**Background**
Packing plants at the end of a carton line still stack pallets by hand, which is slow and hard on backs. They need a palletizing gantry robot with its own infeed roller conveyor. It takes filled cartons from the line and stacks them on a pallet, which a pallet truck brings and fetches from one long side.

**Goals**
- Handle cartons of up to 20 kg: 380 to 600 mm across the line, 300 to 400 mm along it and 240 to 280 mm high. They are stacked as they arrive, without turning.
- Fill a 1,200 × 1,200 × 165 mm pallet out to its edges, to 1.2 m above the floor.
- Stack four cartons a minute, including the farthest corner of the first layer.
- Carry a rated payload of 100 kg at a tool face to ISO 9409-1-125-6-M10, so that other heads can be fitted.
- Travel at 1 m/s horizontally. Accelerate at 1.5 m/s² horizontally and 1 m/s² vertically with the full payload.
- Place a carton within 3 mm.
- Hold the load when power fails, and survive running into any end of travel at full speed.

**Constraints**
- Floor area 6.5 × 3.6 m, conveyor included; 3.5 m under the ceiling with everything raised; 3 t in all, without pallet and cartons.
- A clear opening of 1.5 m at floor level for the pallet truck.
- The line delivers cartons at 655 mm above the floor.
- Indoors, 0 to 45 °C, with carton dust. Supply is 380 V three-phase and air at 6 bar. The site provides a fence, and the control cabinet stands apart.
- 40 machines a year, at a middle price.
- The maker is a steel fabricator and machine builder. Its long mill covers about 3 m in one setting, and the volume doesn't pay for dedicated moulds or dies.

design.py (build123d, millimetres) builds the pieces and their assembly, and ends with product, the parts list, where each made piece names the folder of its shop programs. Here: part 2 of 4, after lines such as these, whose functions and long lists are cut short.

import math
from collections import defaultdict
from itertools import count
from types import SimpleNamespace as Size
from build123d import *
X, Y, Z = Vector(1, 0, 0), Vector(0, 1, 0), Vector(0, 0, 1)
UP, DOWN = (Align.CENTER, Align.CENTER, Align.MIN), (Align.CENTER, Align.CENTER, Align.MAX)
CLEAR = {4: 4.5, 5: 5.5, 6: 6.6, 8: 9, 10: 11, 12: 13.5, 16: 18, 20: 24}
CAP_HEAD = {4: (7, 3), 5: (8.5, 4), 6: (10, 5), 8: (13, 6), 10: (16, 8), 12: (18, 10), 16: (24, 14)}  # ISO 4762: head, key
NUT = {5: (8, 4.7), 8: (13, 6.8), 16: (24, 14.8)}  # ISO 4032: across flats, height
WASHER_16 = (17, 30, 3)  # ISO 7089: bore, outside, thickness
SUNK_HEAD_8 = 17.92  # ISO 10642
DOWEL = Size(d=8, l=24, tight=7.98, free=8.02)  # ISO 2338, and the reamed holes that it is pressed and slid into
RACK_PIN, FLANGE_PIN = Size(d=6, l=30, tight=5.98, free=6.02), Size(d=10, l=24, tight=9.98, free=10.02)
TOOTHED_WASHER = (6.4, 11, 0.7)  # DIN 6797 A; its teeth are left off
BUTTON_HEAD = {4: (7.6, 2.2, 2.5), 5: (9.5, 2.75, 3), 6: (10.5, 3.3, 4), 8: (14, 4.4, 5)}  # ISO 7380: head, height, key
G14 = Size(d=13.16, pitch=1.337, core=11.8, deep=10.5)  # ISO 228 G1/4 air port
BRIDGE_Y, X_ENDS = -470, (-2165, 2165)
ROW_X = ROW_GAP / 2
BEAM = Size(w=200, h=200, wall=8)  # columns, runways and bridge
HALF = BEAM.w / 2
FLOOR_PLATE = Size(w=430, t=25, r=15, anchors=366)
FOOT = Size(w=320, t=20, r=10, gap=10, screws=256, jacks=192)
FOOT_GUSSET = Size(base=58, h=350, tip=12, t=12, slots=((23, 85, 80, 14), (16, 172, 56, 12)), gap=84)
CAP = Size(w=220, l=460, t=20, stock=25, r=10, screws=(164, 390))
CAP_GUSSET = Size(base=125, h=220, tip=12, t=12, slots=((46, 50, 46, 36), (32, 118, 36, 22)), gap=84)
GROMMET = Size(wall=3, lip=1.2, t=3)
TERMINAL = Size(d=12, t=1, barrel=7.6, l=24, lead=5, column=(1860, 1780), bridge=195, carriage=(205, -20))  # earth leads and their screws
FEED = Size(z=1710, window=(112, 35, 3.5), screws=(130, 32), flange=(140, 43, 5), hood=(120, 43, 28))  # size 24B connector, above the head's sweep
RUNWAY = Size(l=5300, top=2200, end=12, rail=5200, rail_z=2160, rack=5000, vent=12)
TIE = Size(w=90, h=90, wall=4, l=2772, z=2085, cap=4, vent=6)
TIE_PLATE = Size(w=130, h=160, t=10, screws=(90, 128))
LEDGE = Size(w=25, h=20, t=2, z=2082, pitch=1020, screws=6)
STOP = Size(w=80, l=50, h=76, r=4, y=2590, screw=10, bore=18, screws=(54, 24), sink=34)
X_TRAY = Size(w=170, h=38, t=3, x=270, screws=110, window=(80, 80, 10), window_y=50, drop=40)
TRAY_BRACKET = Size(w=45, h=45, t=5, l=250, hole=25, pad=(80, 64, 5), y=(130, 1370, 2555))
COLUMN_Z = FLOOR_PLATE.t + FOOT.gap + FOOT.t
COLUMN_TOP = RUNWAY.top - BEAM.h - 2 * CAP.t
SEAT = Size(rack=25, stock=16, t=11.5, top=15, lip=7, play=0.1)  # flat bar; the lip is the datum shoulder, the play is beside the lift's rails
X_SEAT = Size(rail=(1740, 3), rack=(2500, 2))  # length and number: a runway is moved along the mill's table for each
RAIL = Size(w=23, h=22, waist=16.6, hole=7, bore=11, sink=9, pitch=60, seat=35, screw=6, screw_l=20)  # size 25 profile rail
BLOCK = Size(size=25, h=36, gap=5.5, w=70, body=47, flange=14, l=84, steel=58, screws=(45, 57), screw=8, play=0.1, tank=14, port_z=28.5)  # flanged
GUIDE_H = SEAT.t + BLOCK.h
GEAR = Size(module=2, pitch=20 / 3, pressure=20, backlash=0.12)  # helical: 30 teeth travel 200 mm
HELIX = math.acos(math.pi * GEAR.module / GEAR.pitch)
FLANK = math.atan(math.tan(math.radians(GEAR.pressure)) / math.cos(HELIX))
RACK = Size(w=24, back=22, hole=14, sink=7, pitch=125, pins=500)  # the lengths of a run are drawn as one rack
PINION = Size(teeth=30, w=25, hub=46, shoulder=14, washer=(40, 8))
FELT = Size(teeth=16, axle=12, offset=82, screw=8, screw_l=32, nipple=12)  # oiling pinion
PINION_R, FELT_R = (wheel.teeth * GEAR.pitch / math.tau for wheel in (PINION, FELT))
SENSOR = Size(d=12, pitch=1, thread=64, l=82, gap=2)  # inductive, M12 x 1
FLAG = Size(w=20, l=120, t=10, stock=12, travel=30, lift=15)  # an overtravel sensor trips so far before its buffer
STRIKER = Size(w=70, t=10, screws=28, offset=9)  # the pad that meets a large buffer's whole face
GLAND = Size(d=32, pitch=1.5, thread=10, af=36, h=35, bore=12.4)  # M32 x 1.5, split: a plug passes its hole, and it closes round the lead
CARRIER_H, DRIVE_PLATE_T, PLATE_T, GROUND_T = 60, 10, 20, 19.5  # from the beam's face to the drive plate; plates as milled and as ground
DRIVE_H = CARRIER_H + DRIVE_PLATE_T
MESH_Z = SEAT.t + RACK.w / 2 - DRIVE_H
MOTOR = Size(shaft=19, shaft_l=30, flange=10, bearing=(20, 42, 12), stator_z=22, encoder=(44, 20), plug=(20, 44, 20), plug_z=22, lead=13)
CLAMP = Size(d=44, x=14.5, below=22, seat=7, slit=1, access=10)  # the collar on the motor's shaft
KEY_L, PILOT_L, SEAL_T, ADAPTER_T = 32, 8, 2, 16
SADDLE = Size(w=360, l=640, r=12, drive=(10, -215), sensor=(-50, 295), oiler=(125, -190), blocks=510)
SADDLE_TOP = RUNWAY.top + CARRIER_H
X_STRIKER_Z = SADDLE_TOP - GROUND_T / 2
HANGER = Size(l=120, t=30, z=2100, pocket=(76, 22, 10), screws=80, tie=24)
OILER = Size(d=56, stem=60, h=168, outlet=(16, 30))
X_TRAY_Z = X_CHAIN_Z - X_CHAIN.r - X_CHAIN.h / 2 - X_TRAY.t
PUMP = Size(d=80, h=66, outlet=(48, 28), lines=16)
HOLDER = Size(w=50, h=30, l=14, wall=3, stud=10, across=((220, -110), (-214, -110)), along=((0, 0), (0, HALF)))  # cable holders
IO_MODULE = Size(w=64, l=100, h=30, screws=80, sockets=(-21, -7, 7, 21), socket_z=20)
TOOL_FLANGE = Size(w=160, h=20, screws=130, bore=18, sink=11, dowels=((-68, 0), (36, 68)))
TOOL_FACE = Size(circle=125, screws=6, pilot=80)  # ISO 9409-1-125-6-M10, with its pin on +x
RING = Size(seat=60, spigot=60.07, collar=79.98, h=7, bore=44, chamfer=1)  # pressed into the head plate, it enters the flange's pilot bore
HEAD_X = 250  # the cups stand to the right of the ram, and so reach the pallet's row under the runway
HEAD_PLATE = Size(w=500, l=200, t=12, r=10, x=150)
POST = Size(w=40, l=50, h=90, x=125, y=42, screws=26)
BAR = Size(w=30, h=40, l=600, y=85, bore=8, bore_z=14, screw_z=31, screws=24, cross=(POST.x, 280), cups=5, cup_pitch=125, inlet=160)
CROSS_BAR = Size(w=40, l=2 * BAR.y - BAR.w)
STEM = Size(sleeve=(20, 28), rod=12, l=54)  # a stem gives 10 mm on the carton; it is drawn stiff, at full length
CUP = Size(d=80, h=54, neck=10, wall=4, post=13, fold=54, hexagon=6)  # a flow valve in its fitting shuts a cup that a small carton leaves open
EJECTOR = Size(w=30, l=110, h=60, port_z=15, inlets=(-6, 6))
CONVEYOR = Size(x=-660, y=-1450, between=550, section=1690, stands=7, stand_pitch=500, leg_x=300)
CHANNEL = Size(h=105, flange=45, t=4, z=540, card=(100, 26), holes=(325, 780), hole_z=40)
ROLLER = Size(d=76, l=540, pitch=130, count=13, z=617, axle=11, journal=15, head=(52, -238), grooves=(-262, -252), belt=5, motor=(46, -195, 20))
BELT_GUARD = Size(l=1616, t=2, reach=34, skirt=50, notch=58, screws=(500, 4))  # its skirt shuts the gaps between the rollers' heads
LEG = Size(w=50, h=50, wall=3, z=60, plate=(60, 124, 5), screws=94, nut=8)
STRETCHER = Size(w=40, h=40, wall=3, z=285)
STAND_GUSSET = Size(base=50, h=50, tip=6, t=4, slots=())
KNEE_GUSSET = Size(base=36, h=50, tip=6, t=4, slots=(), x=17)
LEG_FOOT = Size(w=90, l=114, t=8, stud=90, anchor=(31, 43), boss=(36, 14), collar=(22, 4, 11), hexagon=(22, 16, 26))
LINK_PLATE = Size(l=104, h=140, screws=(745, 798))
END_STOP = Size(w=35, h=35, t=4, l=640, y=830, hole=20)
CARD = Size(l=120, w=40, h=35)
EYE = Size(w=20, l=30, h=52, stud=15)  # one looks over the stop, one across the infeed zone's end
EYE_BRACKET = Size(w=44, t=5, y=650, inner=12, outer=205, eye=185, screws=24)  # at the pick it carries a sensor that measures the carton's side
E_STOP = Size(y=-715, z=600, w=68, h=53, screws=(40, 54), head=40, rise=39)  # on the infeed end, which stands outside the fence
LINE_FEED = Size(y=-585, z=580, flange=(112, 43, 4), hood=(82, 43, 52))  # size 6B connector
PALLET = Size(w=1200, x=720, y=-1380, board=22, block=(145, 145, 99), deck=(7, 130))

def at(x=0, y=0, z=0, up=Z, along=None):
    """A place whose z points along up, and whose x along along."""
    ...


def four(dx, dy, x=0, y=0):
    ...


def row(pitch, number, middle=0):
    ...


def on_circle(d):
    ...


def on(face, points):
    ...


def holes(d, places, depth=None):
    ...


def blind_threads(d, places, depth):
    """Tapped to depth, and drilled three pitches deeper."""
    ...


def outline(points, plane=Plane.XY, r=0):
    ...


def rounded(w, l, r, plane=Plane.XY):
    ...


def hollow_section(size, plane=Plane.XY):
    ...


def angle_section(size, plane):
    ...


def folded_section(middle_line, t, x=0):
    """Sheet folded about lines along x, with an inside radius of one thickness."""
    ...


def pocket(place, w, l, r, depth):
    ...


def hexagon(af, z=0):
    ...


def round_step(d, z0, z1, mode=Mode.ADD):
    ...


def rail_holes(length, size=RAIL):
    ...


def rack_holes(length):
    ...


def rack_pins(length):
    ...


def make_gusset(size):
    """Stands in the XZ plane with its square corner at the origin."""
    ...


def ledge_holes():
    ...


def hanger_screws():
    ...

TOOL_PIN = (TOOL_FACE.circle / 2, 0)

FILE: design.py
TOOL_SCREWS = [(spot.position.X, spot.position.Y) for spot in PolarLocations(TOOL_FACE.circle / 2, TOOL_FACE.screws, 180 / TOOL_FACE.screws)]


def make_tool_flange():
    f = TOOL_FLANGE
    with BuildPart() as flange:
        extrude(rounded(f.w, f.w, 10), amount=f.h)
        with Locations(*on(at(up=-Z), four(f.screws, f.screws))):
            CounterBoreHole(CLEAR[10] / 2, f.bore / 2, f.sink)
        holes(DOWEL.free, f.dowels)
        holes(TOOL_FACE.pilot, [(0, 0)])
        holes(10, TOOL_SCREWS)
        holes(FLANGE_PIN.free, [TOOL_PIN])
    return flange.part


def make_centring_ring():
    with BuildPart() as ring:
        round_step(RING.collar, 0, RING.h)
        round_step(RING.spigot, -HEAD_PLATE.t, 0)
        holes(RING.bore, [(0, 0)])
        ends = ring.faces().sort_by(Axis.Z)
        chamfer(ends[0].edges() + ends[-1].edges(), RING.chamfer)
    return ring.part


def post_screws():
    return [(x, y + dy) for x, y in four(2 * POST.x, 2 * POST.y) for dy in row(POST.screws, 2)]


def make_head_plate():
    with BuildPart() as plate:
        extrude(rounded(HEAD_PLATE.w, HEAD_PLATE.l, HEAD_PLATE.r, Plane((HEAD_PLATE.x, 0, 0))), amount=HEAD_PLATE.t)
        holes(RING.seat, [(0, 0)])
        chamfer(plate.faces().sort_by(Axis.Z)[-1].inner_wires()[0].edges(), 0.5)
        holes(CLEAR[10], TOOL_SCREWS)
        holes(FLANGE_PIN.tight, [TOOL_PIN])
        holes(CLEAR[8], on(at(HEAD_X), post_screws()))
    return plate.part


def make_head_post():
    with BuildPart() as post:
        Box(POST.w, POST.l, POST.h)
        blind_threads(8, [at(0, y, side * POST.h / 2, Z * side) for side in (-1, 1) for y in row(POST.screws, 2)], 18)
        blind_threads(5, [at(POST.w / 2, 0, 0, X)], 12)
    return post.part


CROSS_X = [side * x for side in (-1, 1) for x in BAR.cross]
CROSS_SCREWS = [x + dx for x in CROSS_X for dx in row(BAR.screws, 2)]
BAR_PORTS = ([(Plane(at(x, 0, 0, -Z)), BAR.bore_z) for x in row(BAR.cup_pitch, BAR.cups)] + [(Plane(at(BAR.inlet, 0, BAR.h)), BAR.h - BAR.bore_z + 5)]
             + [(Plane(at(side * BAR.l / 2, 0, BAR.bore_z, X * side)), BAR.bore_z) for side in (-1, 1)])


def make_vacuum_bar():
    """A bored profile: the vacuum runs from its inlet to all five stems."""
    with BuildPart() as bar:
        with BuildSketch(Plane.YZ):
            Rectangle(BAR.w, BAR.h, align=(Align.CENTER, Align.MIN))
            with Locations((0, BAR.bore_z)):
                Circle(BAR.bore / 2, mode=Mode.SUBTRACT)
        extrude(amount=BAR.l / 2, both=True)
        for port, depth in BAR_PORTS:
            holes(G14.d, [port], G14.deep)
            holes(G14.core, [port], depth)
        holes(CLEAR[6], [at(x, 0, BAR.screw_z, Y) for x in CROSS_SCREWS])
    return bar.part


def make_cross_bar():
    with BuildPart() as bar:
        Box(CROSS_BAR.w, CROSS_BAR.l, BAR.h, align=UP)
        holes(CLEAR[8], [(0, y) for x, y in post_screws() if x > 0])
        blind_threads(6, [at(x, side * CROSS_BAR.l / 2, BAR.screw_z, Y * side) for side in (-1, 1) for x in row(BAR.screws, 2)], 12)
    return bar.part


# ======== Conveyor

CHANNEL_LINE = [(CHANNEL.flange, CHANNEL.h - CHANNEL.t / 2), (CHANNEL.t / 2, CHANNEL.h - CHANNEL.t / 2), (CHANNEL.t / 2, CHANNEL.t / 2), (CHANNEL.flange, CHANNEL.t / 2)]
FLANGE_HOLE = CONVEYOR.leg_x - CONVEYOR.between / 2
STAND_SCREWS = [y + dy for y in row(CONVEYOR.stand_pitch, CONVEYOR.stands) for dy in row(LEG.screws, 2)]
EYE_SCREWS = row(EYE_BRACKET.screws, 2, EYE_BRACKET.y)
STATION_SCREWS = four(*E_STOP.screws, E_STOP.y, E_STOP.z - CHANNEL.z)[1:3]
LINE_FEED_SCREWS = [(x, LINE_FEED.z - CHANNEL.z) for x in row(CHANNEL.card[0], 2, LINE_FEED.y)]


def make_side_channel():
    """Along x, its web on y = 0. Each has every hole, so that it serves in either zone and on either side."""
    c = CHANNEL
    spots = [y - CONVEYOR.section / 2 for y in STAND_SCREWS if y > 0] + [LINK_PLATE.screws[0]]
    with BuildPart() as channel:
        extrude(folded_section(CHANNEL_LINE, c.t), amount=CONVEYOR.section / 2, both=True)
        with BuildSketch(Plane.XZ):
            with Locations(*[(x, ROLLER.z - c.z) for x in row(ROLLER.pitch, ROLLER.count)]):
                RegularPolygon(ROLLER.axle / 2 + 0.15, 6, major_radius=False)
        extrude(amount=-c.t, mode=Mode.SUBTRACT)
        holes(4, [at(x, 0, c.card[1], -Y) for x in row(c.card[0], 2)], c.t)
        holes(4, [at(x, 0, z, -Y) for x, z in STATION_SCREWS + LINE_FEED_SCREWS], c.t)
        holes(CLEAR[10], [at(side * x, 0, c.hole_z, -Y) for side in (-1, 1) for x in c.holes], c.t)
        holes(5, [at(x, FLANGE_HOLE, c.h) for x in row(*BELT_GUARD.screws)], c.t)
        holes(6, [at(x, FLANGE_HOLE, c.h) for x in EYE_SCREWS], c.t)
        holes(CLEAR[8], [at(side * x, FLANGE_HOLE, 0, -Z) for side in (-1, 1) for x in spots], c.t)
        holes(CLEAR[8], [at(side * END_STOP.y, FLANGE_HOLE, c.h) for side in (-1, 1)], c.t)
    return channel.part


BELT_GUARD_LINE = [(CHANNEL.flange, BELT_GUARD.t / 2), (BELT_GUARD.t / 2 - BELT_GUARD.reach, BELT_GUARD.t / 2), (BELT_GUARD.t / 2 - BELT_GUARD.reach, -BELT_GUARD.skirt)]


def make_belt_guard():
    g = BELT_GUARD
    with BuildPart() as guard:
        extrude(folded_section(BELT_GUARD_LINE, g.t), amount=g.l / 2, both=True)
        with Locations(*[(x, -g.reach, g.t) for x in row(ROLLER.pitch, ROLLER.count)]):
            Box(g.notch, 5 * g.t, g.skirt + g.t, align=DOWN, mode=Mode.SUBTRACT)
        holes(6, [(x, FLANGE_HOLE) for x in row(*g.screws) + EYE_SCREWS])
    return guard.part


def make_sensor_bracket():
    b = EYE_BRACKET
    with BuildPart() as bracket:
        extrude(rounded(b.w, b.outer - b.inner, 5, Plane((0, (b.outer + b.inner) / 2, 0))), amount=-b.t)
        holes(5, [(x, FLANGE_HOLE) for x in row(b.screws, 2)])
        holes(CLEAR[8], [(0, b.eye)])
    return bracket.part


LINK_PLATE_LINE = [(10, -CHANNEL.t / 2), (CHANNEL.flange + CHANNEL.t / 2, -CHANNEL.t / 2), (CHANNEL.flange + CHANNEL.t / 2, -LINK_PLATE.h)]


def make_link_plate():
    """The line's next conveyor is set against it."""
    with BuildPart() as plate:
        extrude(folded_section(LINK_PLATE_LINE, CHANNEL.t), amount=LINK_PLATE.l / 2, both=True)
        holes(CLEAR[8], [(x - sum(LINK_PLATE.screws) / 2, FLANGE_HOLE) for x in LINK_PLATE.screws])
    return plate.part


def make_carton_stop():
    with BuildPart() as stop:
        extrude(angle_section(END_STOP, Plane.YZ), amount=END_STOP.l / 2, both=True)
        holes(CLEAR[8], [(x, END_STOP.hole) for x in row(CONVEYOR.leg_x, 3)])
    return stop.part


def make_stand_leg():
    with BuildPart() as leg:
        extrude(hollow_section(LEG), amount=CHANNEL.z - LEG.plate[2] - LEG.z)
    return leg.part


def make_stand_stretcher():
    with BuildPart() as tube:
        extrude(hollow_section(STRETCHER, Plane.YZ), amount=CONVEYOR.leg_x - LEG.w / 2, both=True)
        holes(TIE.vent, [at(0, 0, -STRETCHER.h / 2, -Z)], STRETCHER.wall)  # vent
    return tube.part


def make_stand_gusset():
    return make_gusset(STAND_GUSSET)


def make_knee_gusset():
    return make_gusset(KNEE_GUSSET)


def make_leg_top_plate():
    with BuildPart() as plate:
        extrude(rounded(*LEG.plate[:2], 5), amount=LEG.plate[2])
        holes(CLEAR[8] + 1, [(0, y) for y in row(LEG.screws, 2)])
    return plate.part


def make_leg_end_plate():
    with BuildPart() as plate:
        extrude(rounded(LEG.w, LEG.h, 2 * LEG.wall), amount=LEG.nut)
        holes(16, [(0, 0)])
    return plate.part


# ======== Bought: guides and gearing

def rail_section(size, play=0):
    w, n, h = size.w / 2 + play, size.waist / 2 + play, size.h
    side = [(w, 0), (w, h * 0.45), (n, h * 0.58), (n, h * 0.68), (w, h * 0.8), (w, h * 0.95 + play), (w - h * 0.05, h + play)]
    return outline(side + [(-y, z) for y, z in reversed(side)], Plane.YZ)


def make_rail(length, size=RAIL):
    with BuildPart() as rail:
        extrude(rail_section(size), amount=length / 2, both=True)
        with Locations(*[(x, 0, size.h) for x in rail_holes(length, size)]):
            CounterBoreHole(size.hole / 2, size.bore / 2, size.sink)
    return rail.part


def make_guide_block(b=BLOCK, rail=RAIL):
    with BuildPart() as block:
        with Locations((0, 0, b.h)):
            Box(b.steel, b.body, b.h - b.gap, align=DOWN)
            Box(b.steel, b.w, b.flange, align=DOWN)
        with Locations((0, 0, b.gap)):  # end caps with wipers
            Box(b.l, b.body - 1.5, b.h - b.gap - 1.5, align=UP)
        with Locations(((b.l + b.tank) / 2, 0, b.gap)):  # oil reservoir
            Box(b.tank, b.body - 3, b.h - b.gap - 2, align=UP)
        extrude(rail_section(rail, b.play), amount=b.l, both=True, mode=Mode.SUBTRACT)
        holes(b.screw, on(at(z=b.h), four(*b.screws)), b.flange)
        holes(6, [at(b.l / 2 + b.tank, 0, b.port_z, X)], 7)
    return block.part


def make_block_nipple():
    """An angled nipple; the gun comes from +x."""
    with BuildPart() as nipple:
        extrude(hexagon(9), amount=12)
        round_step(6, -5.5, 0)
        with Locations(at(z=8, up=X)):
            Cylinder(3.25, 14, align=UP)
    return nipple.part


def make_rack(length):
    """Along y, its pitch line on x = 0 and its teeth toward -x; a gap lies at y = 0 half way up."""
    m, p, skew = GEAR.module, GEAR.pitch, RACK.w * math.tan(HELIX)
    half = lambda x: p / 4 + GEAR.backlash / 4 - x * math.tan(FLANK)
    gaps = row(p, 2 * int(length / 2 / p - 1) + 1, -skew / 2)
    teeth = [(x, y + way * half(x)) for y in gaps for x, way in ((-m, -1), (1.25 * m, -1), (1.25 * m, 1), (-m, 1))]
    with BuildPart() as rack:
        section = Face(Wire.make_polygon(teeth + [(RACK.back, teeth[-1][1]), (RACK.back, teeth[0][1])]))
        extrude(section, amount=math.hypot(RACK.w, skew), dir=Vector(0, skew, RACK.w).normalized(), clean=False)
        with Locations(*[(RACK.hole, y, RACK.w) for y in rack_holes(length)]):
            CounterBoreHole(RAIL.hole / 2, RAIL.bore / 2, RACK.sink)
        holes(RACK_PIN.free, [(RACK.hole, y) for y in rack_pins(length)])
    return rack.part


def helical_wheel(teeth, width):
    """Right-handed involute teeth about z, with a tooth on +x at z = 0."""
    r, m = teeth * GEAR.pitch / math.tau, GEAR.module
    base, root, twist = r * math.cos(FLANK), r - 1.25 * m, width * math.tan(HELIX) / r
    involute = lambda a: math.tan(a) - a
    half = lambda radius: (GEAR.pitch - GEAR.backlash) / 4 / r + involute(FLANK) - involute(math.acos(min(base / radius, 1)))
    point = lambda radius, a: (radius * math.cos(a), radius * math.sin(a))
    flank = lambda k, way: [point(radius, k * math.tau / teeth - twist / 2 + way * half(radius)) for radius in (root, r, r + m)]
    with BuildSketch(Plane.XY.offset(-width / 2)) as section:
        with BuildLine():
            for k in range(teeth):
                ThreePointArc(*flank(k, -1))
                Line(flank(k, -1)[2], flank(k, 1)[2])
                ThreePointArc(*flank(k, 1))
                Line(flank(k, 1)[0], flank(k + 1, -1)[0])
        make_face()
    return Solid.extrude_linear_with_rotation(section.sketch.face(), (0, 0, -width / 2), (0, 0, width), math.degrees(twist))


PINION_END = MESH_Z - PINION.w / 2
KEY_Z = (PINION_END - PINION.shoulder) / 2


def make_pinion(size):
    w, h, sunk = size.key
    with BuildPart() as pinion:
        with Locations((0, 0, MESH_Z)):
            add(helical_wheel(PINION.teeth, PINION.w))
        round_step(PINION.hub, MESH_Z, -PINION.shoulder)
        holes(size.shaft, [(0, 0)], DRIVE_H)
        Box(size.shaft / 2 + h - sunk + 0.3, w, DRIVE_H, align=(Align.MIN, Align.CENTER, Align.MAX), mode=Mode.SUBTRACT)
    return pinion.part


def make_pinion_washer():
    with BuildPart() as washer:
        round_step(PINION.washer[0], 0, PINION.washer[1])
        with Locations((0, 0, PINION.washer[1])):
            CounterSinkHole(CLEAR[8] / 2, SUNK_HEAD_8 / 2, counter_sink_angle=90)
    return washer.part


def make_key(size):
    with BuildPart() as key:
        with BuildSketch():
            SlotOverall(KEY_L, size.key[0])
        extrude(amount=size.key[1])
    return key.part


def key_place(size):
    return at(size.shaft / 2 - size.key[2], 0, KEY_Z, X, Z)


def make_felt_pinion():
    with BuildPart() as wheel:
        add(helical_wheel(FELT.teeth, RACK.w))
        holes(FELT.axle + 0.1, [(0, 0)])
    return wheel.part


def make_felt_axle():
    with BuildPart() as axle:
        extrude(hexagon(17), amount=-4)
        round_step(FELT.axle, -30, -4)
        round_step(18, -32, -29.5)
        holes(FELT.screw, [at()], 18)
        holes(2, [at(z=-16, up=X)])
    return axle.part


def make_oil_screw():
    with BuildPart() as screw:
        extrude(hexagon(13), amount=5)
        round_step(FELT.screw, -FELT.screw_l, 0)
        round_step(9, 0, FELT.nipple)
        holes(2, [(0, 0)])
    return screw.part


# ======== Bought: reducers (z = 0 is the output face) and servo motors (z = 0 is the flange face)

def make_ring(bore, outside, width, play=0.1):
    with BuildPart() as ring:
        round_step(outside, 0, width)
        holes(bore + play, [(0, 0)])
    return ring.part


def clamp_place(size):
    return at(CLAMP.x, CLAMP.seat, size.gear_l - CLAMP.below, Y)


def bearing_levels(size):
    """The two taper roller bearings straddle the planet carrier."""
    return SEAL_T - PILOT_L, size.gear_l - MOTOR.shaft_l - 3 - size.bearing[2]


def make_reducer_housing(size):
    (land, seat, width), (front, rear) = size.bearing, bearing_levels(size)
    with BuildPart() as housing:
        extrude(rounded(size.base, size.base, size.corner), amount=ADAPTER_T)
        round_step(size.body, 0, size.gear_l)
        extrude(rounded(size.frame + 2, size.frame + 2, 5, Plane.XY.offset(size.gear_l)), amount=-ADAPTER_T)
        round_step(size.pilot - 0.03, -PILOT_L, 0)
        chamfer(housing.faces().sort_by(Axis.Z)[0].edges(), 0.5)
        for d, z0, z1 in ((land + 0.1, -PILOT_L, 0), (seat, front, rear + width), (size.body - 14, front + width, rear),
                          (CLAMP.d + 4, rear, size.gear_l), (size.motor_pilot, size.gear_l - 4, size.gear_l)):
            round_step(d, z0, z1, Mode.SUBTRACT)
        holes(size.screw, on(at(up=-Z), on_circle(size.circle)) + on(at(z=size.gear_l), on_circle(size.motor_circle)), 13)
        holes(CLAMP.access, [clamp_place(size) * Pos(0, 0, size.body / 2)], size.body / 2)
    return housing.part


def make_reducer_output(size):
    """Planet carrier and keyed shaft."""
    (land, _, width), (front, rear) = size.bearing, bearing_levels(size)
    top = rear + width
    with BuildPart() as output:
        round_step(size.shaft, PINION_END + 0.5, -PINION.shoulder)
        chamfer(output.faces().sort_by(Axis.Z)[0].edges(), 0.8)
        round_step(land, -PINION.shoulder, top)
        round_step(size.body - 18, front + width + 0.1, rear - 0.1)
        round_step(13, top - 18, top, Mode.SUBTRACT)
        holes(8, [at(0, 0, PINION_END + 0.5, -Z)], 16)
        add(key_place(size) * make_key(size), mode=Mode.SUBTRACT)
    return output.part


def make_reducer_input(size):
    """Sun wheel, and the collar that clamps the motor's shaft."""
    floor = size.gear_l - MOTOR.shaft_l
    with BuildPart() as sun:
        round_step(12, floor - 20, floor)
        round_step(CLAMP.d, floor - 2.5, size.gear_l - 5)
        round_step(MOTOR.shaft, floor - 0.5, size.gear_l, Mode.SUBTRACT)
        with Locations((0, 0, floor)):
            Box(CLAMP.d, CLAMP.slit, MOTOR.shaft_l, align=(Align.MIN, Align.CENTER, Align.MIN), mode=Mode.SUBTRACT)
        with Locations(clamp_place(size) * Pos(0, 0, 12)):
            CounterBoreHole(CLEAR[5] / 2, 4.75, 12, 12 + CLAMP.seat)
        holes(5, [clamp_place(size)], CLAMP.d)
    return sun.part


def motor_levels(size):
    """Where the rear bearing, the brake and the encoder begin."""
    rear = MOTOR.stator_z + size.stack + 6
    return rear, rear + MOTOR.bearing[2] + 4, size.motor_l - 6 - MOTOR.encoder[1]


def plug_places(size):
    """Power and encoder."""
    return [at((size.frame + MOTOR.plug[0]) / 2, 0, size.gear_l + z, along=-X if size.brake else X) for z in (MOTOR.plug_z, size.motor_l - 15)]


def make_motor_housing(size):
    land, seat, width = MOTOR.bearing
    rear, brake, encoder = motor_levels(size)
    relief = size.motor_circle / math.sqrt(8) - CAP_HEAD[size.screw][0] / 2 - 1
    with BuildPart() as housing:
        extrude(rounded(size.frame, size.frame, 5), amount=size.motor_l)
        for x, y in four(2 * relief + size.frame, 2 * relief + size.frame):  # the corners leave room for the key
            pocket(at(x, y, size.motor_l), size.frame, size.frame, 6, size.motor_l - MOTOR.flange)
        round_step(size.motor_pilot - 0.03, -3, 0)
        holes(CLEAR[size.screw], on(at(z=MOTOR.flange), on_circle(size.motor_circle)), MOTOR.flange)
        for d, z0, z1 in ((land + 0.1, -3, encoder), (seat, 4, MOTOR.stator_z), (size.frame - 12, MOTOR.stator_z, rear), (seat, rear, rear + width),
                          (size.frame - 20, brake, size.motor_l - 6)):
            round_step(d, z0, z1, Mode.SUBTRACT)
        holes(MOTOR.lead, [at(size.frame / 2, 0, plug.position.Z - size.gear_l, X) for plug in plug_places(size)], 11)  # the leads' way in
    return housing.part


def make_motor_rotor(size):
    rear, _, encoder = motor_levels(size)
    with BuildPart() as rotor:
        round_step(MOTOR.shaft, -MOTOR.shaft_l, 0)
        round_step(MOTOR.bearing[0], -3, encoder - 1)
        round_step(26, 4.1 + MOTOR.bearing[2], rear - 0.1)
        round_step(size.rotor, MOTOR.stator_z + 1, MOTOR.stator_z + size.stack)
        round_step(8, 0, encoder + 12)
    return rotor.part


def make_motor_plug():
    """An angled, keyed plug on the motor's side; its lead leaves along +y."""
    w, l, h = MOTOR.plug
    with BuildPart() as plug:
        Box(w, l - 16, h)
        fillet(plug.edges().filter_by(Axis.X), 4)
        with Locations(at(up=Y)):
            Cylinder(8, l / 2, align=UP)
    return plug.part


# ======== Bought: energy chains. Each is drawn as its resting run and its travelling run with the bend

def chain_links(size, moving):
    """The pins of one run, and the middle and slope of each link. The bend's centre is the origin; the runs lie toward +x, the resting one below."""
    bend = [(-size.r * math.sin(a), -size.r * math.cos(a)) for a in (math.pi * k / size.turn for k in range(1, size.turn + 1))]
    pins = bend + [(size.pitch * k, size.r) for k in range(1, size.moving + 2)] if moving else [(size.pitch * k, -size.r) for k in range(-1, size.fixed + 2)]
    return pins, [Location(((a[0] + b[0]) / 2, (a[1] + b[1]) / 2), math.degrees(math.atan2(b[1] - a[1], b[0] - a[0]))) for a, b in zip(pins, pins[1:])]


def chain_screws(size, moving):
    links, z = (size.moving, size.r) if moving else (size.fixed, -size.r)
    return on(at((links + 0.6) * size.pitch, 0, z - size.h / 2 + size.base), size.holes)


def make_chain(size, moving):
    pins, links = chain_links(size, moving)
    half, end = size.pitch / 2 - size.gap, links[-1].position
    edge = lambda way: [(link * Pos(u, way * v * size.h)).position for link in links for u, v in ((-half, 0.5), (half, 0.5), (size.pitch / 2, 0.25))]
    side = Face(Wire.make_polygon(edge(-1) + edge(1)[::-1]), [Wire.make_circle(0.13 * size.h, Plane(pin)) for pin in pins[1:-1]])
    with BuildPart() as chain:
        with BuildSketch(Plane.XZ):  # cross bars, and the base of the end link
            with Locations(*[link * Pos(0, v) for link in links[1:-1] for v in row(size.h - 2 * size.inset - size.base + 1, 2)]):
                Rectangle(size.bar, size.base - 1)
            with Locations((end.X, end.Y - (size.h - size.base) / 2)):
                Rectangle(2 * half - 1, size.base)
        extrude(amount=size.w / 2 - 1, both=True)
        holes(CLEAR[size.screw], chain_screws(size, moving), size.base)
        with Locations(*[(end.X + half, y, end.Y) for y in row(*size.comb)]):  # the comb that the leads are tied to
            Box(14, 3, size.h + 1, mode=Mode.SUBTRACT)
        extrude([Plane.XZ.offset(y) * side for y in (size.w / 2, size.side - size.w / 2)], amount=size.side, dir=Y, clean=False)
        if moving:
            split(bisect_by=Plane.XY.offset(size.h / 2 - size.r + 0.2))
    return chain.part


# ======== Bought: fittings, sensors and air

def make_buffer_stud(size):
    with BuildPart() as stud:
        round_step(size.d, 0, 2)
        round_step(size.stud, -size.l, 0)
    return stud.part


def make_buffer_rubber(size):
    with BuildPart() as rubber:
        with Locations((0, 0, 2)):
            Cone(size.d / 2, 0.42 * size.d, size.h - 2, align=UP)
    return rubber.part


def make_sensor():
    with BuildPart() as sensor:
        round_step(SENSOR.d, 0, SENSOR.thread)
        round_step(10, 0, SENSOR.l)
    return sensor.part


def make_gland():
    with BuildPart() as gland:
        extrude(hexagon(GLAND.af), amount=5)
        round_step(GLAND.af - 1, 0, GLAND.h)
        fillet(gland.faces().sort_by(Axis.Z)[-1].edges(), 3)
        round_step(GLAND.d, -GLAND.thread, 0)
        holes(GLAND.bore, [(0, 0)])
    return gland.part


def make_edge_grommet(w, h, r, wall):
    g = GROMMET
    with BuildPart() as grommet:
        extrude(rounded(w, h, r), amount=-wall)
        for z in (0, -wall - g.t):
            extrude(rounded(w + 2 * g.lip, h + 2 * g.lip, r + g.lip, Plane.XY.offset(z)), amount=g.t)
        pocket(at(z=g.t), w - 2 * g.wall, h - 2 * g.wall, r - g.wall, wall + 2 * g.t)
    return grommet.part


def make_round_grommet(d, wall):
    g = GROMMET
    with BuildPart() as grommet:
        round_step(d, -wall, 0)
        for z in (0, -wall - g.t):
            round_step(d + 2 * g.lip, z, z + g.t)
        holes(d - 2 * g.wall, [(0, 0)])
    return grommet.part


def make_cable_holder():
    """Its eye looks along y."""
    h = HOLDER
    with BuildPart() as holder:
        with BuildSketch(Plane.XZ):
            with Locations((0, h.h / 2)):
                RectangleRounded(h.w, h.h, 2 * h.wall)
                RectangleRounded(h.w - 2 * h.wall, h.h - 2 * h.wall, h.wall, mode=Mode.SUBTRACT)
        extrude(amount=h.l / 2, both=True)
        round_step(6, -h.stud, 0)
    return holder.part


def make_ring_terminal():
    """Its lead leaves along +y."""
    t = TERMINAL
    with BuildPart() as terminal:
        round_step(t.d, 0, t.t)
        Box(t.barrel - 2, t.l / 2, t.t, align=(Align.CENTER, Align.MIN, Align.MIN))
        with Locations(at(0, t.l, t.barrel / 2 + 0.2, Y)):
            Cylinder(t.barrel / 2, 14, align=DOWN)
        holes(6.4, [(0, 0)])
    return terminal.part


def make_lubricator():
    with BuildPart() as oiler:
        round_step(OILER.d, OILER.stem, OILER.h)
        fillet(oiler.edges().filter_by(GeomType.CIRCLE), 8)
        round_step(OILER.d + 6, OILER.stem + 12, OILER.stem + 30)
        round_step(16, 0, OILER.stem)
        extrude(hexagon(22), amount=10)
        round_step(10, -14, 0)
        with Locations(at(0, 0, OILER.outlet[1], -Y)):
            Cylinder(4, OILER.outlet[0], align=UP)
    return oiler.part


def make_oil_pump():
    with BuildPart() as pump:
        round_step(PUMP.d, 0, PUMP.h)
        fillet(pump.faces().sort_by(Axis.Z)[-1].edges(), 8)
        round_step(10, -14, 0)
        with Locations(*[at(x, 0, PUMP.outlet[1], Y) for x in row(PUMP.lines, 2)]):
            Cylinder(4, PUMP.outlet[0], align=UP)
    return pump.part


def make_io_module():
    m = IO_MODULE
    with BuildPart() as module:
        extrude(rounded(m.w, m.l, 4), amount=m.h)
        holes(CLEAR[5], [(0, y) for y in row(m.screws, 2)])
        with Locations(*[at(x, m.l / 2, m.socket_z, Y) for x in m.sockets]):  # keyed plugs
            Cylinder(6, 14, align=UP)
    return module.part


def connector_housing(size):
    extrude(rounded(*size.flange[:2], 4), amount=size.flange[2])
    extrude(rounded(*size.hood[:2], 4), amount=size.hood[2])
    pocket(at(z=size.hood[2]), size.hood[0] - 8, size.hood[1] - 8, 2, 16)


def make_base_connector():
    w, h, r = FEED.window
    with BuildPart() as connector:
        connector_housing(FEED)
        extrude(rounded(w - 1, h - 1, r), amount=-BEAM.wall)  # the module frame
        holes(CLEAR[4], four(*FEED.screws))
    return connector.part


def make_conveyor_connector():
    with BuildPart() as connector:
        connector_housing(LINE_FEED)
        holes(CLEAR[4], [(x, 0) for x in row(CHANNEL.card[0], 2)])
    return connector.part


def make_stop_station():
    with BuildPart() as box:
        extrude(rounded(E_STOP.w, E_STOP.w, 5), amount=E_STOP.h)
        with Locations(*on(at(z=E_STOP.h), four(*E_STOP.screws)[::3])):
            CounterBoreHole(CLEAR[4] / 2, 4.5, E_STOP.h - LINE_FEED.flange[2])
    return box.part


def make_stop_button():
    with BuildPart() as button:
        round_step(E_STOP.head, E_STOP.rise / 2, E_STOP.rise)
        fillet(button.faces().sort_by(Axis.Z)[-1].edges(), 7)
        round_step(29, 0, E_STOP.rise / 2)
    return button.part


def make_ejector():
    """Its back lies on x = 0; air and signal enter there, and a vacuum port lies at each end."""
    e = EJECTOR
    with BuildPart() as ejector:
        extrude(rounded(e.l, e.h, 4, Plane.YZ), amount=e.w)
        holes(CLEAR[5], [at(e.w, y, 0, X) for y in row(2 * POST.y, 2)], e.w)
        with Locations(at(e.w, 0, -10, X)):  # silencer
            Cylinder(11, 26, align=UP)
        holes(8.2, [at(e.w / 2, side * e.l / 2, e.port_z, Y * side) for side in (-1, 1)], 12)
    return ejector.part


def make_stem_sleeve():
    d, l = STEM.sleeve
    with BuildPart() as sleeve:
        extrude(hexagon(d + 1), amount=-7)
        round_step(d, -l, 0)
        round_step(G14.d, 0, 8)
        round_step(STEM.rod + 0.1, -l, -2, Mode.SUBTRACT)
        holes(6, [(0, 0)])
    return sleeve.part


def make_stem_plunger():
    with BuildPart() as plunger:
        extrude(hexagon(19, -STEM.l), amount=14)
        round_step(STEM.rod, -STEM.l, -14)
        holes(G14.d, [at(0, 0, -STEM.l, -Z)], 11)
        holes(6, [(0, 0)], STEM.l)
    return plunger.part


def make_cup_fitting():
    with BuildPart() as fitting:
        extrude(hexagon(17), amount=-CUP.hexagon)
        round_step(G14.d, 0, 9.5)
        round_step(CUP.post, -CUP.hexagon - CUP.neck, 0)
        holes(6, [(0, 0)])
    return fitting.part


def make_suction_cup():
    top, r, fold = -CUP.hexagon, CUP.post / 2 + CUP.wall, (CUP.h - CUP.neck) / 2
    neck = top - CUP.neck
    outside = [(r, top), (r, neck), (CUP.fold / 2, neck - 0.4 * fold), (CUP.fold / 2, neck - 0.6 * fold), (r + 8, neck - fold), (CUP.d / 2, top - CUP.h)]
    with BuildPart() as cup:
        revolve(outline(outside + [(x - CUP.wall, z) for x, z in reversed(outside)], Plane.XZ), Axis.Z)
    return cup.part


def make_push_in_fitting():
    with BuildPart() as fitting:
        extrude(hexagon(16), amount=5.5)
        round_step(13.8, 0, 21)
        round_step(G14.d, -7, 0)
        holes(8.2, [at(z=21)], 18.5)
        holes(6, [(0, 0)])
    return fitting.part


def make_screw_plug():
    with BuildPart() as plug:
        round_step(18, 0, 3)
        round_step(G14.d, -8, 0)
        extrude(hexagon(6, 3), amount=-7, mode=Mode.SUBTRACT)
    return plug.part


# ======== Bought: conveyor parts, and what the gantry works on

BELT_R = ROLLER.head[0] / 2 - 0.6 * ROLLER.belt


def make_roller_tube():
    head, shoulder = ROLLER.head
    with BuildPart() as tube:
        round_step(ROLLER.d, shoulder, ROLLER.l / 2)
        chamfer(tube.edges().filter_by(GeomType.CIRCLE), 3)
        round_step(head, -ROLLER.l / 2, shoulder)
        round_step(ROLLER.d - 4, shoulder + 10, ROLLER.l / 2 - 20, Mode.SUBTRACT)
        holes(ROLLER.journal + 0.1, [(0, 0)])
        with BuildSketch(Plane.XZ):
            with Locations(*[(BELT_R - ROLLER.belt / 2, z) for z in ROLLER.grooves]):
                Rectangle(ROLLER.d, 1.4 * ROLLER.belt, align=(Align.MIN, Align.CENTER))
        revolve(axis=Axis.Z, mode=Mode.SUBTRACT)
    return tube.part


def make_roller_axle(driven=False):
    half = CONVEYOR.between / 2
    with BuildPart() as axle:
        extrude(hexagon(ROLLER.axle), amount=half + 10, both=True)
        Cylinder(ROLLER.journal / 2, CONVEYOR.between - 1)
        round_step(22, ROLLER.l / 2 + 0.2, half - 0.3)
        round_step(22, 0.3 - half, -ROLLER.l / 2 - 0.2)
        if driven:  # the gear motor's cartridge
            round_step(*ROLLER.motor)
    return axle.part


def make_roller_belt():
    with BuildPart() as belt:
        with BuildSketch() as loop:
            SlotCenterToCenter(ROLLER.pitch, 2 * BELT_R)
        with BuildSketch(Plane.YZ) as cord:
            with Locations((BELT_R, 0)):
                Circle(ROLLER.belt / 2)
        sweep(cord.sketch, loop.sketch.wire())
    return belt.part


def make_drive_card():
    with BuildPart() as card:
        extrude(rounded(CARD.l, CARD.w - 6, 4), amount=CARD.h)
        holes(CLEAR[4], [(x, 0) for x in row(CHANNEL.card[0], 2)])
    return card.part


def make_photo_eye():
    with BuildPart() as eye:
        extrude(rounded(EYE.w, EYE.l, 3), amount=EYE.h)
        round_step(8, -EYE.stud, 0)
        holes(12, [at(-EYE.w / 2, 0, EYE.h - 12, -X)], 1)
    return eye.part


def make_stand_foot():
    f, (d, floor, roof) = LEG_FOOT, LEG_FOOT.collar
    with BuildPart() as foot:
        extrude(rounded(f.w, f.l, 5), amount=f.t)
        round_step(f.boss[0], 0, f.boss[1])
        round_step(d + 0.1, floor, roof + 0.1, Mode.SUBTRACT)
        round_step(16.1, floor, f.boss[1], Mode.SUBTRACT)
        holes(CLEAR[10], [f.anchor])
    return foot.part


def make_levelling_stud():
    """Its collar swivels in the foot, which stays as it lies while a spanner turns the hexagon."""
    af, z0, z1 = LEG_FOOT.hexagon
    with BuildPart() as stud:
        round_step(*LEG_FOOT.collar)
        round_step(16, LEG_FOOT.collar[1], LEG_FOOT.stud)
        extrude(hexagon(af, z0), amount=z1 - z0)
    return stud.part


def make_pallet():
    w, t, (block, _, high) = PALLET.w, PALLET.board, PALLET.block
    lines = row((w - block) / 2, 3)
    with BuildPart() as pallet:
        with Locations(*[(x, 0, 0) for x in lines]):
            Box(block, w, t, align=UP)
        with Locations(*[(0, y, 0) for y in lines]):
            Box(w, block, t, align=UP)
        with Locations(*[(x, y, t) for x in lines for y in lines]):
            Box(block - 4, block - 4, high, align=UP)
        with Locations(*[(0, y, t + high) for y in row((w - PALLET.deck[1]) / (PALLET.deck[0] - 1), PALLET.deck[0])]):
            Box(w, PALLET.deck[1], t, align=UP)
        with Locations(*[(x, 0, 2 * t + high) for x in row((w - PALLET.deck[1] - 4) / (PALLET.deck[0] - 1), PALLET.deck[0])]):
            Box(PALLET.deck[1], w - 4, t, align=UP)
    return pallet.part


def make_carton(size, seam=False):
    with BuildPart() as carton:
        Box(*size, align=UP)
        chamfer(carton.edges(), 4)
        if seam:  # where the flaps meet
            with Locations((0, 0, size[2])):
                Box(size[0], 8, 4, align=DOWN, mode=Mode.SUBTRACT)
    return carton.part


# ======== Bought: fasteners

def make_cap_screw(d, length):
    head, key = CAP_HEAD[d]
    with BuildPart() as screw:
        round_step(head, 0, d)
        round_step(d, -length, 0)
        extrude(hexagon(key, d), amount=-0.55 * d, mode=Mode.SUBTRACT)
    return screw.part


def make_button_screw(d, length):
    head, high, key = BUTTON_HEAD[d]
    with BuildPart() as screw:
        with BuildSketch(Plane.XZ):
            with BuildLine():
                Polyline((0.2 * head + 0.4, high), (0, high), (0, -length), (d / 2, -length), (d / 2, 0), (head / 2, 0), (head / 2, 0.15 * high))
                RadiusArc((0.2 * head + 0.4, high), (head / 2, 0.15 * high), 0.55 * head)
            make_face()
        revolve(axis=Axis.Z)
        extrude(hexagon(key, high), amount=-0.6 * high, mode=Mode.SUBTRACT)
    return screw.part


def make_countersunk_screw():
    head, d, length = SUNK_HEAD_8, 8, 20
    with BuildPart() as screw:
        Cone(d / 2, head / 2, (head - d) / 2, align=DOWN)
        round_step(d, -length, 0)
        extrude(hexagon(5), amount=-3, mode=Mode.SUBTRACT)
    return screw.part


def make_jack_screw():
    with BuildPart() as screw:
        round_step(16, -FOOT.t - FOOT.gap, 0)
        extrude(hexagon(8), amount=-11, mode=Mode.SUBTRACT)
    return screw.part


def make_nut(d, af, high):
    with BuildPart() as nut:
        extrude(hexagon(af), amount=high)
        holes(d, [(0, 0)])
    return nut.part


def make_self_locking_nut():
    af, high = NUT[8]
    with BuildPart() as nut:
        extrude(hexagon(af), amount=high)
        round_step(af - 1, high, high + 2.4)
        holes(8, [(0, 0)])
    return nut.part


def make_anchor(d, grip):
    # Stud, washer and nut; the 8 diameters that are bonded into the floor are left off
    with BuildPart() as anchor:
        round_step(d, -grip, 1.2 * d)
        round_step(1.85 * d, 0, 0.15 * d)
        extrude(hexagon(1.5 * d, 0.15 * d), amount=0.9 * d)
    return anchor.part


def make_dowel(size):
    with BuildPart() as dowel:
        round_step(size.d, 0, size.l)
        chamfer(dowel.edges().filter_by(GeomType.CIRCLE), 0.1 * size.d)
    return dowel.part


# ======== Where each copy stands, in the order of assembly

PLACES, BODIES = defaultdict(list), defaultdict(list, frame=[])
JOINS, JOINTS, COUPLES, DRIVES, CABLES = [], [], [], [], []
SERIAL = count(1)
ALONG_TEETH = Vector(0, math.sin(HELIX), math.cos(HELIX))


def xyz(vector):
    return [round(value, 4) + 0.0 for value in vector]


def turned(place, way):
    return (place * Pos(way)).position - place.position


class Bench:
    """A sub-assembly: the frame that it is laid out in, the body that carries it, and its steps."""

    def __init__(self, frame=Location(), body="frame", steps=None):
        self.frame, self.body, self.steps = frame, body, [] if steps is None else steps

    def aside(self, place=Location(), body=None):
        return Bench(self.frame * place, body or self.body)

    def view(self, place=Location(), body=None):
        return Bench(self.frame * place, body or self.body, self.steps)

    def copy(self, piece, place=Location(), body=None):
        PLACES[piece].append(self.frame * place)
        BODIES[body or self.body].append(f"{piece}-{len(PLACES[piece])}")
        return BODIES[body or self.body][-1]

    def step(self, names, way=Z, travel=100):
        """way: where the copies come from, or a list of moves from their place outward."""
        route = {"path": [xyz(turned(self.frame, move)) for move in way]} if isinstance(way, list) else {"from": xyz(turned(self.frame, way)), "travel": travel}
        self.steps.append({"put": names, **route})
        return names

    def put(self, piece, places, way=Z, travel=100, weld=()):
        """Each copy comes in along way, as seen from its own place."""
        ways = defaultdict(list)
        names = [self.copy(piece, place) for place in places]
        for name, place in zip(names, places):
            ways[tuple(xyz(turned(place, way)))].append(name)
            JOINS.extend([name, other, "weld"] for other in weld)  # MAG fillets
        for direction, together in ways.items():
            self.step(together, Vector(direction), travel)
        return names

    def screw(self, size, places, head="Cap", clear=5):
        return self.put(f"{head} screw {size}", places, travel=int(size.split("x")[1]) + clear)

    def mount(self, title, other, way=Z, travel=300):
        name = f"{title} {next(SERIAL)}"
        self.steps.append({"group": name, "steps": other.steps})
        Bench(other.frame, steps=self.steps).step([f"@{name}"], way, travel)

    def hinge(self, name, place):
        spot = self.frame * place
        JOINTS.append({"name": name, "type": "hinge", "on": self.body, "moves": name, "at": xyz(spot.position), "axis": xyz(turned(spot, Z))})
        return name

    def buffers(self, size, places):
        for place in places:
            self.step([self.copy(f"{size} buffer stud", place), self.copy(f"{size} buffer rubber", place)], turned(place, Z), 40)


INTO_MESH = [ALONG_TEETH * 30, Z * 150]
LOCKED = "Nylon patch button"  # screws with a short grip come with a locking patch; cap screws on the axes go in with thread locker


def flag_spots(ends, early):
    return [ends[0] + early - FLAG.l / 2, ends[1] - early + FLAG.l / 2]


def fit_grommet(bench, piece, place, wall):
    JOINS.append([*bench.put(piece, [place], travel=30), wall, "snap"])


def fit_dowels(bench, places, host, piece="Dowel pin", way=Z, travel=45):
    JOINS.extend([pin, host, "press"] for pin in bench.put(piece, places, way, travel))

def fit_strikers(bench, places):
    bench.put("Striker pad", places, travel=40)
    bench.screw("M8x20", [place * Pos(x, 0, STRIKER.t) for place in places for x in row(STRIKER.screws, 2)], "Nylon patch countersunk")


def fit_tray_screws(bench, places):
    """The washers' teeth cut through the paint and the threads are bare, so each screw bonds the tray to the earthed frame."""
    bench.put("Toothed washer M6", places, travel=15)
    bench.screw("M6x10", [place * Pos(0, 0, TOOTHED_WASHER[2]) for place in places], LOCKED)


def fit_earth(bench, place):
    """The face under the terminal is left bare of paint."""
    bench.put("Earth terminal", [place], travel=20)
    bench.screw("M6x10", [place * Pos(0, 0, TERMINAL.t)], LOCKED)


def fit_rails(bench, piece, length, seats, size=RAIL):
    """The screws are of class 12.9."""
    for seat in seats:
        bench.put(piece, [seat * Pos(0, 0, SEAT.t)])
        bench.screw(f"M{size.screw}x{size.screw_l}", [seat * Pos(x, 0, SEAT.t + size.h - size.sink) for x in rail_holes(length, size)])


def fit_block(bench, place, open_side, way, travel, b=BLOCK):
    """Its nipple is turned to the side where a grease gun gets at it."""
    port = (place * Pos(b.l / 2 + b.tank, 0, b.port_z)).position
    bench.step([bench.copy(f"Guide block {b.size}", place), bench.copy(f"Guide block {b.size} nipple", at(*port, turned(place, X), open_side))], way, travel)


def rack_seat(middle):
    """middle: the drive's frame when its pinion stands at the middle of the rack."""
    return middle * at(PINION_R + RACK.hole, 0, -DRIVE_H, along=Y)


def fit_rack(bench, piece, length, middle, seats):
    """Its back is pressed against the seats' shoulder; then it is screwed down, reamed with them and pinned."""
    place, part = middle * Pos(PINION_R, 0, SEAT.t - DRIVE_H), length // len(seats)
    rack, = bench.put(piece, [place])
    bench.screw("M6x25", [place * Pos(RACK.hole, y, RACK.w - RACK.sink) for y in rack_holes(length)])
    for seat, y in zip(seats, row(part, len(seats))):
        fit_dowels(bench, [place * Pos(RACK.hole, y + dy, -RACK_PIN.l / 3) for dy in rack_pins(part)], seat, "Rack pin")
    return rack


def in_phase(along_rack, radius):
    return Rot(0, 0, -math.degrees(along_rack % GEAR.pitch / radius))


def fit_felt_pinion(bench, mesh, side, plate_t, way):
    """It slides in under its plate and is screwed from outside, so it is changed with the axis assembled."""
    spot = Pos(PINION_R - FELT_R, side * FELT.offset)
    joint = bench.hinge(f"{mesh.name} felt pinion", spot * Pos(0, 0, MESH_Z))
    wheel = bench.copy("Felt pinion", spot * Pos(0, 0, MESH_Z) * in_phase(mesh.along + side * FELT.offset, FELT_R), joint)
    bench.step([bench.copy("Felt pinion axle", spot * Pos(0, 0, -DRIVE_PLATE_T - plate_t)), wheel], way)
    bench.put("Oil screw", [spot * Pos(0, 0, -DRIVE_PLATE_T)], travel=40)
    COUPLES.append({"follows": joint, "drive": mesh.axis, "ratio": -math.degrees(1 / FELT_R), "between": [wheel, mesh.rack]})


def fit_drive(carrier, size, mesh, **rating):
    """Motor, reducer and pinion go together on their plate, and are lowered into mesh as one. Once the mesh is set, the plate is reamed and pinned."""
    bench, kind = carrier.aside(), size.name
    phase, motor = in_phase(mesh.along, PINION_R), Pos(0, 0, size.gear_l)
    slow, fast = bench.hinge(f"{mesh.name} pinion", at()), bench.hinge(f"{mesh.name} rotor", motor)
    bench.put(f"{kind} drive plate", [at()])
    output, sun = bench.copy(f"{kind} reducer output", phase, slow), bench.copy(f"{kind} reducer input", at(), fast)
    bench.step([bench.copy(f"{kind} reducer housing"), output, sun, *(bench.copy(f"{kind} reducer bearing", at(z=z)) for z in bearing_levels(size))])
    bench.screw(f"M{size.screw}x20", on(at(z=-DRIVE_PLATE_T, up=-Z), on_circle(size.circle)))
    bench.put(f"{kind} key", [phase * key_place(size)])
    pinion, = bench.put(f"{kind} pinion", [phase], -Z)
    bench.put("Pinion washer", [at(z=PINION_END, up=-Z)])
    bench.screw("M8x20", [at(z=PINION_END - PINION.washer[1], up=-Z)], "Nylon patch countersunk")
    BODIES[slow] += [BODIES[bench.body].pop() for _ in range(4)]
    rear, brake, encoder = motor_levels(size)
    inside = [(f"{kind} motor housing", 0), (f"{kind} motor stator", MOTOR.stator_z), ("Motor bearing", 4), ("Motor bearing", rear), ("Motor encoder", encoder)]
    inside = [(piece.replace("Motor", f"{kind} motor"), z) for piece, z in inside + [("Motor brake", brake)] * bool(size.brake)]
    parts = [bench.copy(piece, motor * Pos(0, 0, z)) for piece, z in inside] + [bench.copy(f"{kind} motor plug", place) for place in plug_places(size)]
    rotor = bench.copy(f"{kind} motor rotor", motor, fast)
    bench.step([*parts, rotor])
    bench.screw(f"M{size.screw}x20", on(motor * Pos(0, 0, MOTOR.flange), on_circle(size.motor_circle)))
    bench.view(body=fast).screw("M5x16", [clamp_place(size)], clear=size.body / 2)
    carrier.mount("drive", bench, INTO_MESH)
    carrier.screw("M8x25", on(at(), four(*size.slots)))
    fit_dowels(carrier, on(at(z=-DOWEL.l), size.dowels), mesh.plate, travel=30)
    JOINS.append([sun, rotor, "clamp"])
    COUPLES.append({"follows": slow, "drive": mesh.axis, "ratio": -math.degrees(1 / PINION_R), "between": [pinion, mesh.rack]})
    COUPLES.append({"follows": fast, "drive": slow, "ratio": size.ratio, "between": [sun, output], "unit": True})
    DRIVES.append({"joint": mesh.axis, "by": [parts[1], rotor], "brake": bool(size.brake), **rating})


def fit_sensor(bench, beam_face, wall):
    """It looks at the flags on a beam, through a plate whose outside stands wall above that beam."""
    bench.put("Limit sensor", [beam_face * Pos(0, 0, FLAG.t + SENSOR.gap)], travel=70)
    bench.put("Sensor nut", [beam_face * Pos(0, 0, wall)], travel=50)


def build_column(site, x, y):
    floor, bench = site.view(Pos(x, y)), site.aside(Pos(x, y))
    floor.put("Floor plate", [at()])
    floor.put("Anchor bolt", on(at(z=FLOOR_PLATE.t), four(FLOOR_PLATE.anchors, FLOOR_PLATE.anchors)), travel=200)
    foot = bench.put("Foot plate", [at(z=COLUMN_Z - FOOT.t)])
    tube = bench.put("Feed column tube" if (x, y) == (ROW_X, 0) else "Column tube", [at(z=COLUMN_Z)], weld=foot)
    cap = bench.put("Cap plate", [at(z=COLUMN_TOP)], weld=tube)
    bench.put("Foot gusset", [at(z=COLUMN_Z, along=way) * Pos(HALF, v) for way in (X, Y, -X, -Y) for v in row(FOOT_GUSSET.gap, 2)], X, weld=foot + tube)
    bench.put("Cap gusset", [at(u, v, COLUMN_TOP, -Z, Y * v) for u, v in four(CAP_GUSSET.gap, BEAM.w)], X, 150, weld=cap + tube)
    bench.put("Jack screw", on(at(z=COLUMN_Z), four(FOOT.screws, FOOT.jacks)), travel=40)
    floor.mount("column", bench)
    floor.screw("M16x50", on(at(z=COLUMN_Z), four(FOOT.screws, FOOT.screws)))


BRACKETS = [s * y for s in (-1, 1) for y in TRAY_BRACKET.y]


def build_runway(site, side, columns):
    here, bench = site.view(Pos(side * ROW_X, 0)), site.aside(Pos(side * ROW_X, 0))
    seats = [at(s * HALF, 0, RUNWAY.rail_z, X * s, Y * s) for s in (-1, 1)]
    middle = at(SADDLE.drive[0], 0, RUNWAY.top + DRIVE_H)
    tube = bench.put("Runway tube", [at(z=RUNWAY.top - HALF)])
    bench.put("Runway end plate", [at(0, s * (RUNWAY.l / 2 - RUNWAY.end), RUNWAY.top - HALF, Y * s, X * -s) for s in (-1, 1)], weld=tube)
    bench.put("Runway pad", [at(0, y, COLUMN_TOP + CAP.t) for y in columns], -Z, weld=tube)
    for x in row(*X_SEAT.rail):
        bench.put("X rail seat", [seat * Pos(x, 0) for seat in seats], weld=tube)
    rack_seats = [bench.put("X rack seat", [rack_seat(middle) * Pos(x, 0)], weld=tube)[0] for x in row(*X_SEAT.rack)]
    bench.put("Sensor flag", [at(SADDLE.sensor[0], end + SADDLE.sensor[1], RUNWAY.top, along=Y) for end in flag_spots(X_ENDS, FLAG.travel)], weld=tube)
    for y in BRACKETS if side > 0 else ():
        edge = y - TRAY_BRACKET.hole
        pad = bench.put("Bracket pad", [at(HALF, edge + TRAY_BRACKET.w / 2, X_TRAY_Z - TRAY_BRACKET.h / 2, X)], weld=tube)
        bench.put("Tray bracket", [at(X_TRAY.x + X_TRAY.w / 2, edge, X_TRAY_Z, -Z, -X)], -X, weld=pad)
    fit_rails(bench, "X profile rail 25", RUNWAY.rail, seats)
    rack = fit_rack(bench, "X rack", RUNWAY.rack, middle, rack_seats)
    here.mount("runway", bench)
    for x in row(CAP.screws[0], 2):
        spots = [at(x, y, COLUMN_TOP, -Z) for column in columns for y in row(CAP.screws[1], 2, column)]
        here.put("Washer M16", spots, travel=CAP_GUSSET.h + 40)
        here.screw("M16x40", [spot * Pos(0, 0, WASHER_16[2]) for spot in spots], clear=CAP_GUSSET.h)
    for s in (-1, 1):
        here.put("Drip ledge", [at(s * HALF, 0, LEDGE.z, along=Y * -s)], Y, 300)
        here.screw("M5x10", [at(s * (HALF + LEDGE.t), y, LEDGE.z + 0.6 * LEDGE.h, X * s) for y in ledge_holes()], LOCKED)
        here.put("Stop block", [at(0, s * STOP.y, RUNWAY.top, along=X * s)])
        here.screw("M10x50", on(at(0, s * STOP.y, RUNWAY.top + STOP.h - STOP.sink), four(*STOP.screws)))
        here.buffers("Large", [at(0, s * (STOP.y - STOP.l / 2), X_STRIKER_Z - STRIKER.offset, Y * -s)])
    return rack


def build_tie(site, end):
    face = at(0, end * RUNWAY.l / 2, TIE.z, Y * end)
    bench = site.aside()
    y = end * (RUNWAY.l / 2 + TIE_PLATE.t + TIE.w / 2)
    tube = bench.put("Tie tube", [at(0, y, TIE.z)])
    bench.put("Tie cap", [at(s * TIE.l / 2, y, TIE.z, X * s) for s in (-1, 1)], weld=tube)
    bench.put("Tie plate", on(face, [(-ROW_X, 0), (ROW_X, 0)]), -Z, weld=tube)
    site.mount("tie", bench, Y * end)
    site.screw("M10x20", on(face * Pos(0, 0, TIE_PLATE.t), [spot for s in (-1, 1) for spot in four(*TIE_PLATE.screws, s * ROW_X)]))


def build_saddle(bridge, side, rack):
    here = bridge.view(Pos(side * ROW_X, 0))
    drive = at(*SADDLE.drive, RUNWAY.top + DRIVE_H)
    mesh = Size(name="X left" if side < 0 else "X right", axis="X travel", rack=rack, along=BRIDGE_Y + SADDLE.drive[1])
    for x, y in four(BEAM.w + 2 * SEAT.t, -SADDLE.blocks):
        fit_block(here, at(x, y, RUNWAY.rail_z, X * x, Y * y), -Z, -Y, RUNWAY.l / 2 + BRIDGE_Y + y + 100)
    hangers = [at(x, y, RUNWAY.rail_z, X * x, Y * x) for x, y in four(BEAM.w + 2 * GUIDE_H, SADDLE.blocks)]
    here.put("Saddle hanger", hangers, travel=200)
    here.screw("M8x30", [place * Pos(u, v, HANGER.t - HANGER.pocket[2]) for place in hangers for u, v in four(*BLOCK.screws)], clear=20)
    mesh.plate, = here.put("Saddle plate", [at(z=SADDLE_TOP - GROUND_T)])
    here.screw("M10x35", on(at(z=SADDLE_TOP), hanger_screws()))
    fit_strikers(here, [at(0, s * SADDLE.l / 2, X_STRIKER_Z, Y * s, X * -s) for s in (-1, 1)])
    fit_felt_pinion(here.view(drive), mesh, -1, GROUND_T, [X * -90, Y * -120])
    return here, drive, mesh
